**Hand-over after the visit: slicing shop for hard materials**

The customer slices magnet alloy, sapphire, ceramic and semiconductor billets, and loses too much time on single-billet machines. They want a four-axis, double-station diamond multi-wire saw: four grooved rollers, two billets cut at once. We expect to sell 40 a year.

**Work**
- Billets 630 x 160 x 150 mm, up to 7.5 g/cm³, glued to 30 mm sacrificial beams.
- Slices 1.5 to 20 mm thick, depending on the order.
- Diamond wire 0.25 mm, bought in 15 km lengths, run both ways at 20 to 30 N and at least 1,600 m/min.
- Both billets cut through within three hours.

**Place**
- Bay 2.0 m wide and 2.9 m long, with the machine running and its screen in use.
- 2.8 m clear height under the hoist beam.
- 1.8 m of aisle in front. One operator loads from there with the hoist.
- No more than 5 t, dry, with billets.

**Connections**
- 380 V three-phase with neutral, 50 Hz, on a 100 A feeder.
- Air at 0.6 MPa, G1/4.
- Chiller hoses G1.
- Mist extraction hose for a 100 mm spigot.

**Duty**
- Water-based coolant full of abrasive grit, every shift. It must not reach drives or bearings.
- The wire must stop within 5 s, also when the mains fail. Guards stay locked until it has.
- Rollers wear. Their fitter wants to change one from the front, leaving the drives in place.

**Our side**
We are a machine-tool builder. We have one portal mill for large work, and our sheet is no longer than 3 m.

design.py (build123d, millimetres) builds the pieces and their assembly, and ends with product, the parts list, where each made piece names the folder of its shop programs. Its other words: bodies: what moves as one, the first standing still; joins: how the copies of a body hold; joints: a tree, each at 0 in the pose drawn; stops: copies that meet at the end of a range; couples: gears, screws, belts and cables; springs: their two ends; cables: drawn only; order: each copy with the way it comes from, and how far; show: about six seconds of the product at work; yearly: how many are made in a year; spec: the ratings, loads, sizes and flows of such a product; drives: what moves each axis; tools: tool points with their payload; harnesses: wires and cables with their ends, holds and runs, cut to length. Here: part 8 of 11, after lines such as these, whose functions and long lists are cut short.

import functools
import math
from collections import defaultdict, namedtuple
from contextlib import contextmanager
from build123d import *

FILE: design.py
# ================================================================ wiring: how harnesses are drawn

SECTIONS = {0.5: 1.72, 0.75: 2.33, 1: 2.57, 1.5: 3, 2.5: 3.66, 4: 4.2, 6: 4.8, 16: 7.3, 35: 10.3}  # mm2: diameter over the insulation
PLUGS = {"M23": (64, 28), "M17": (52, 21), "M12": (40, 15), "M8": (30, 11), "RJ45": (22, 0), "LC": (34, 0),
         "pluggable": (10, 0), "ferrule": (5, 0), "ring": (11, 0)}  # length, diameter
BEND_MARGIN, TIE_GAP, TIE_STRAIGHT, LUG_T, IN_LINE = 1.15, 0.1, 10, 0.7, 3
LineType = namedtuple("LineType", "kind d bend springy", defaults=[3, False])  # bend: its least inner radius, in diameters. A springy one can't be dressed
Span = namedtuple("Span", "start points stop how lines")
HARNESSES = []


class Stop:
    """An end, whose free length starts at place and leaves along way; or a hold, in which the bundle lies beside place, toward off.
    straight: how far the bundle runs on before it may bend."""

    def __init__(self, entry, place, way, off=Vector(), name=None, straight=1):
        self.entry, self.place, self.way, self.off, self.name, self.straight = entry, place, way, off, name, straight
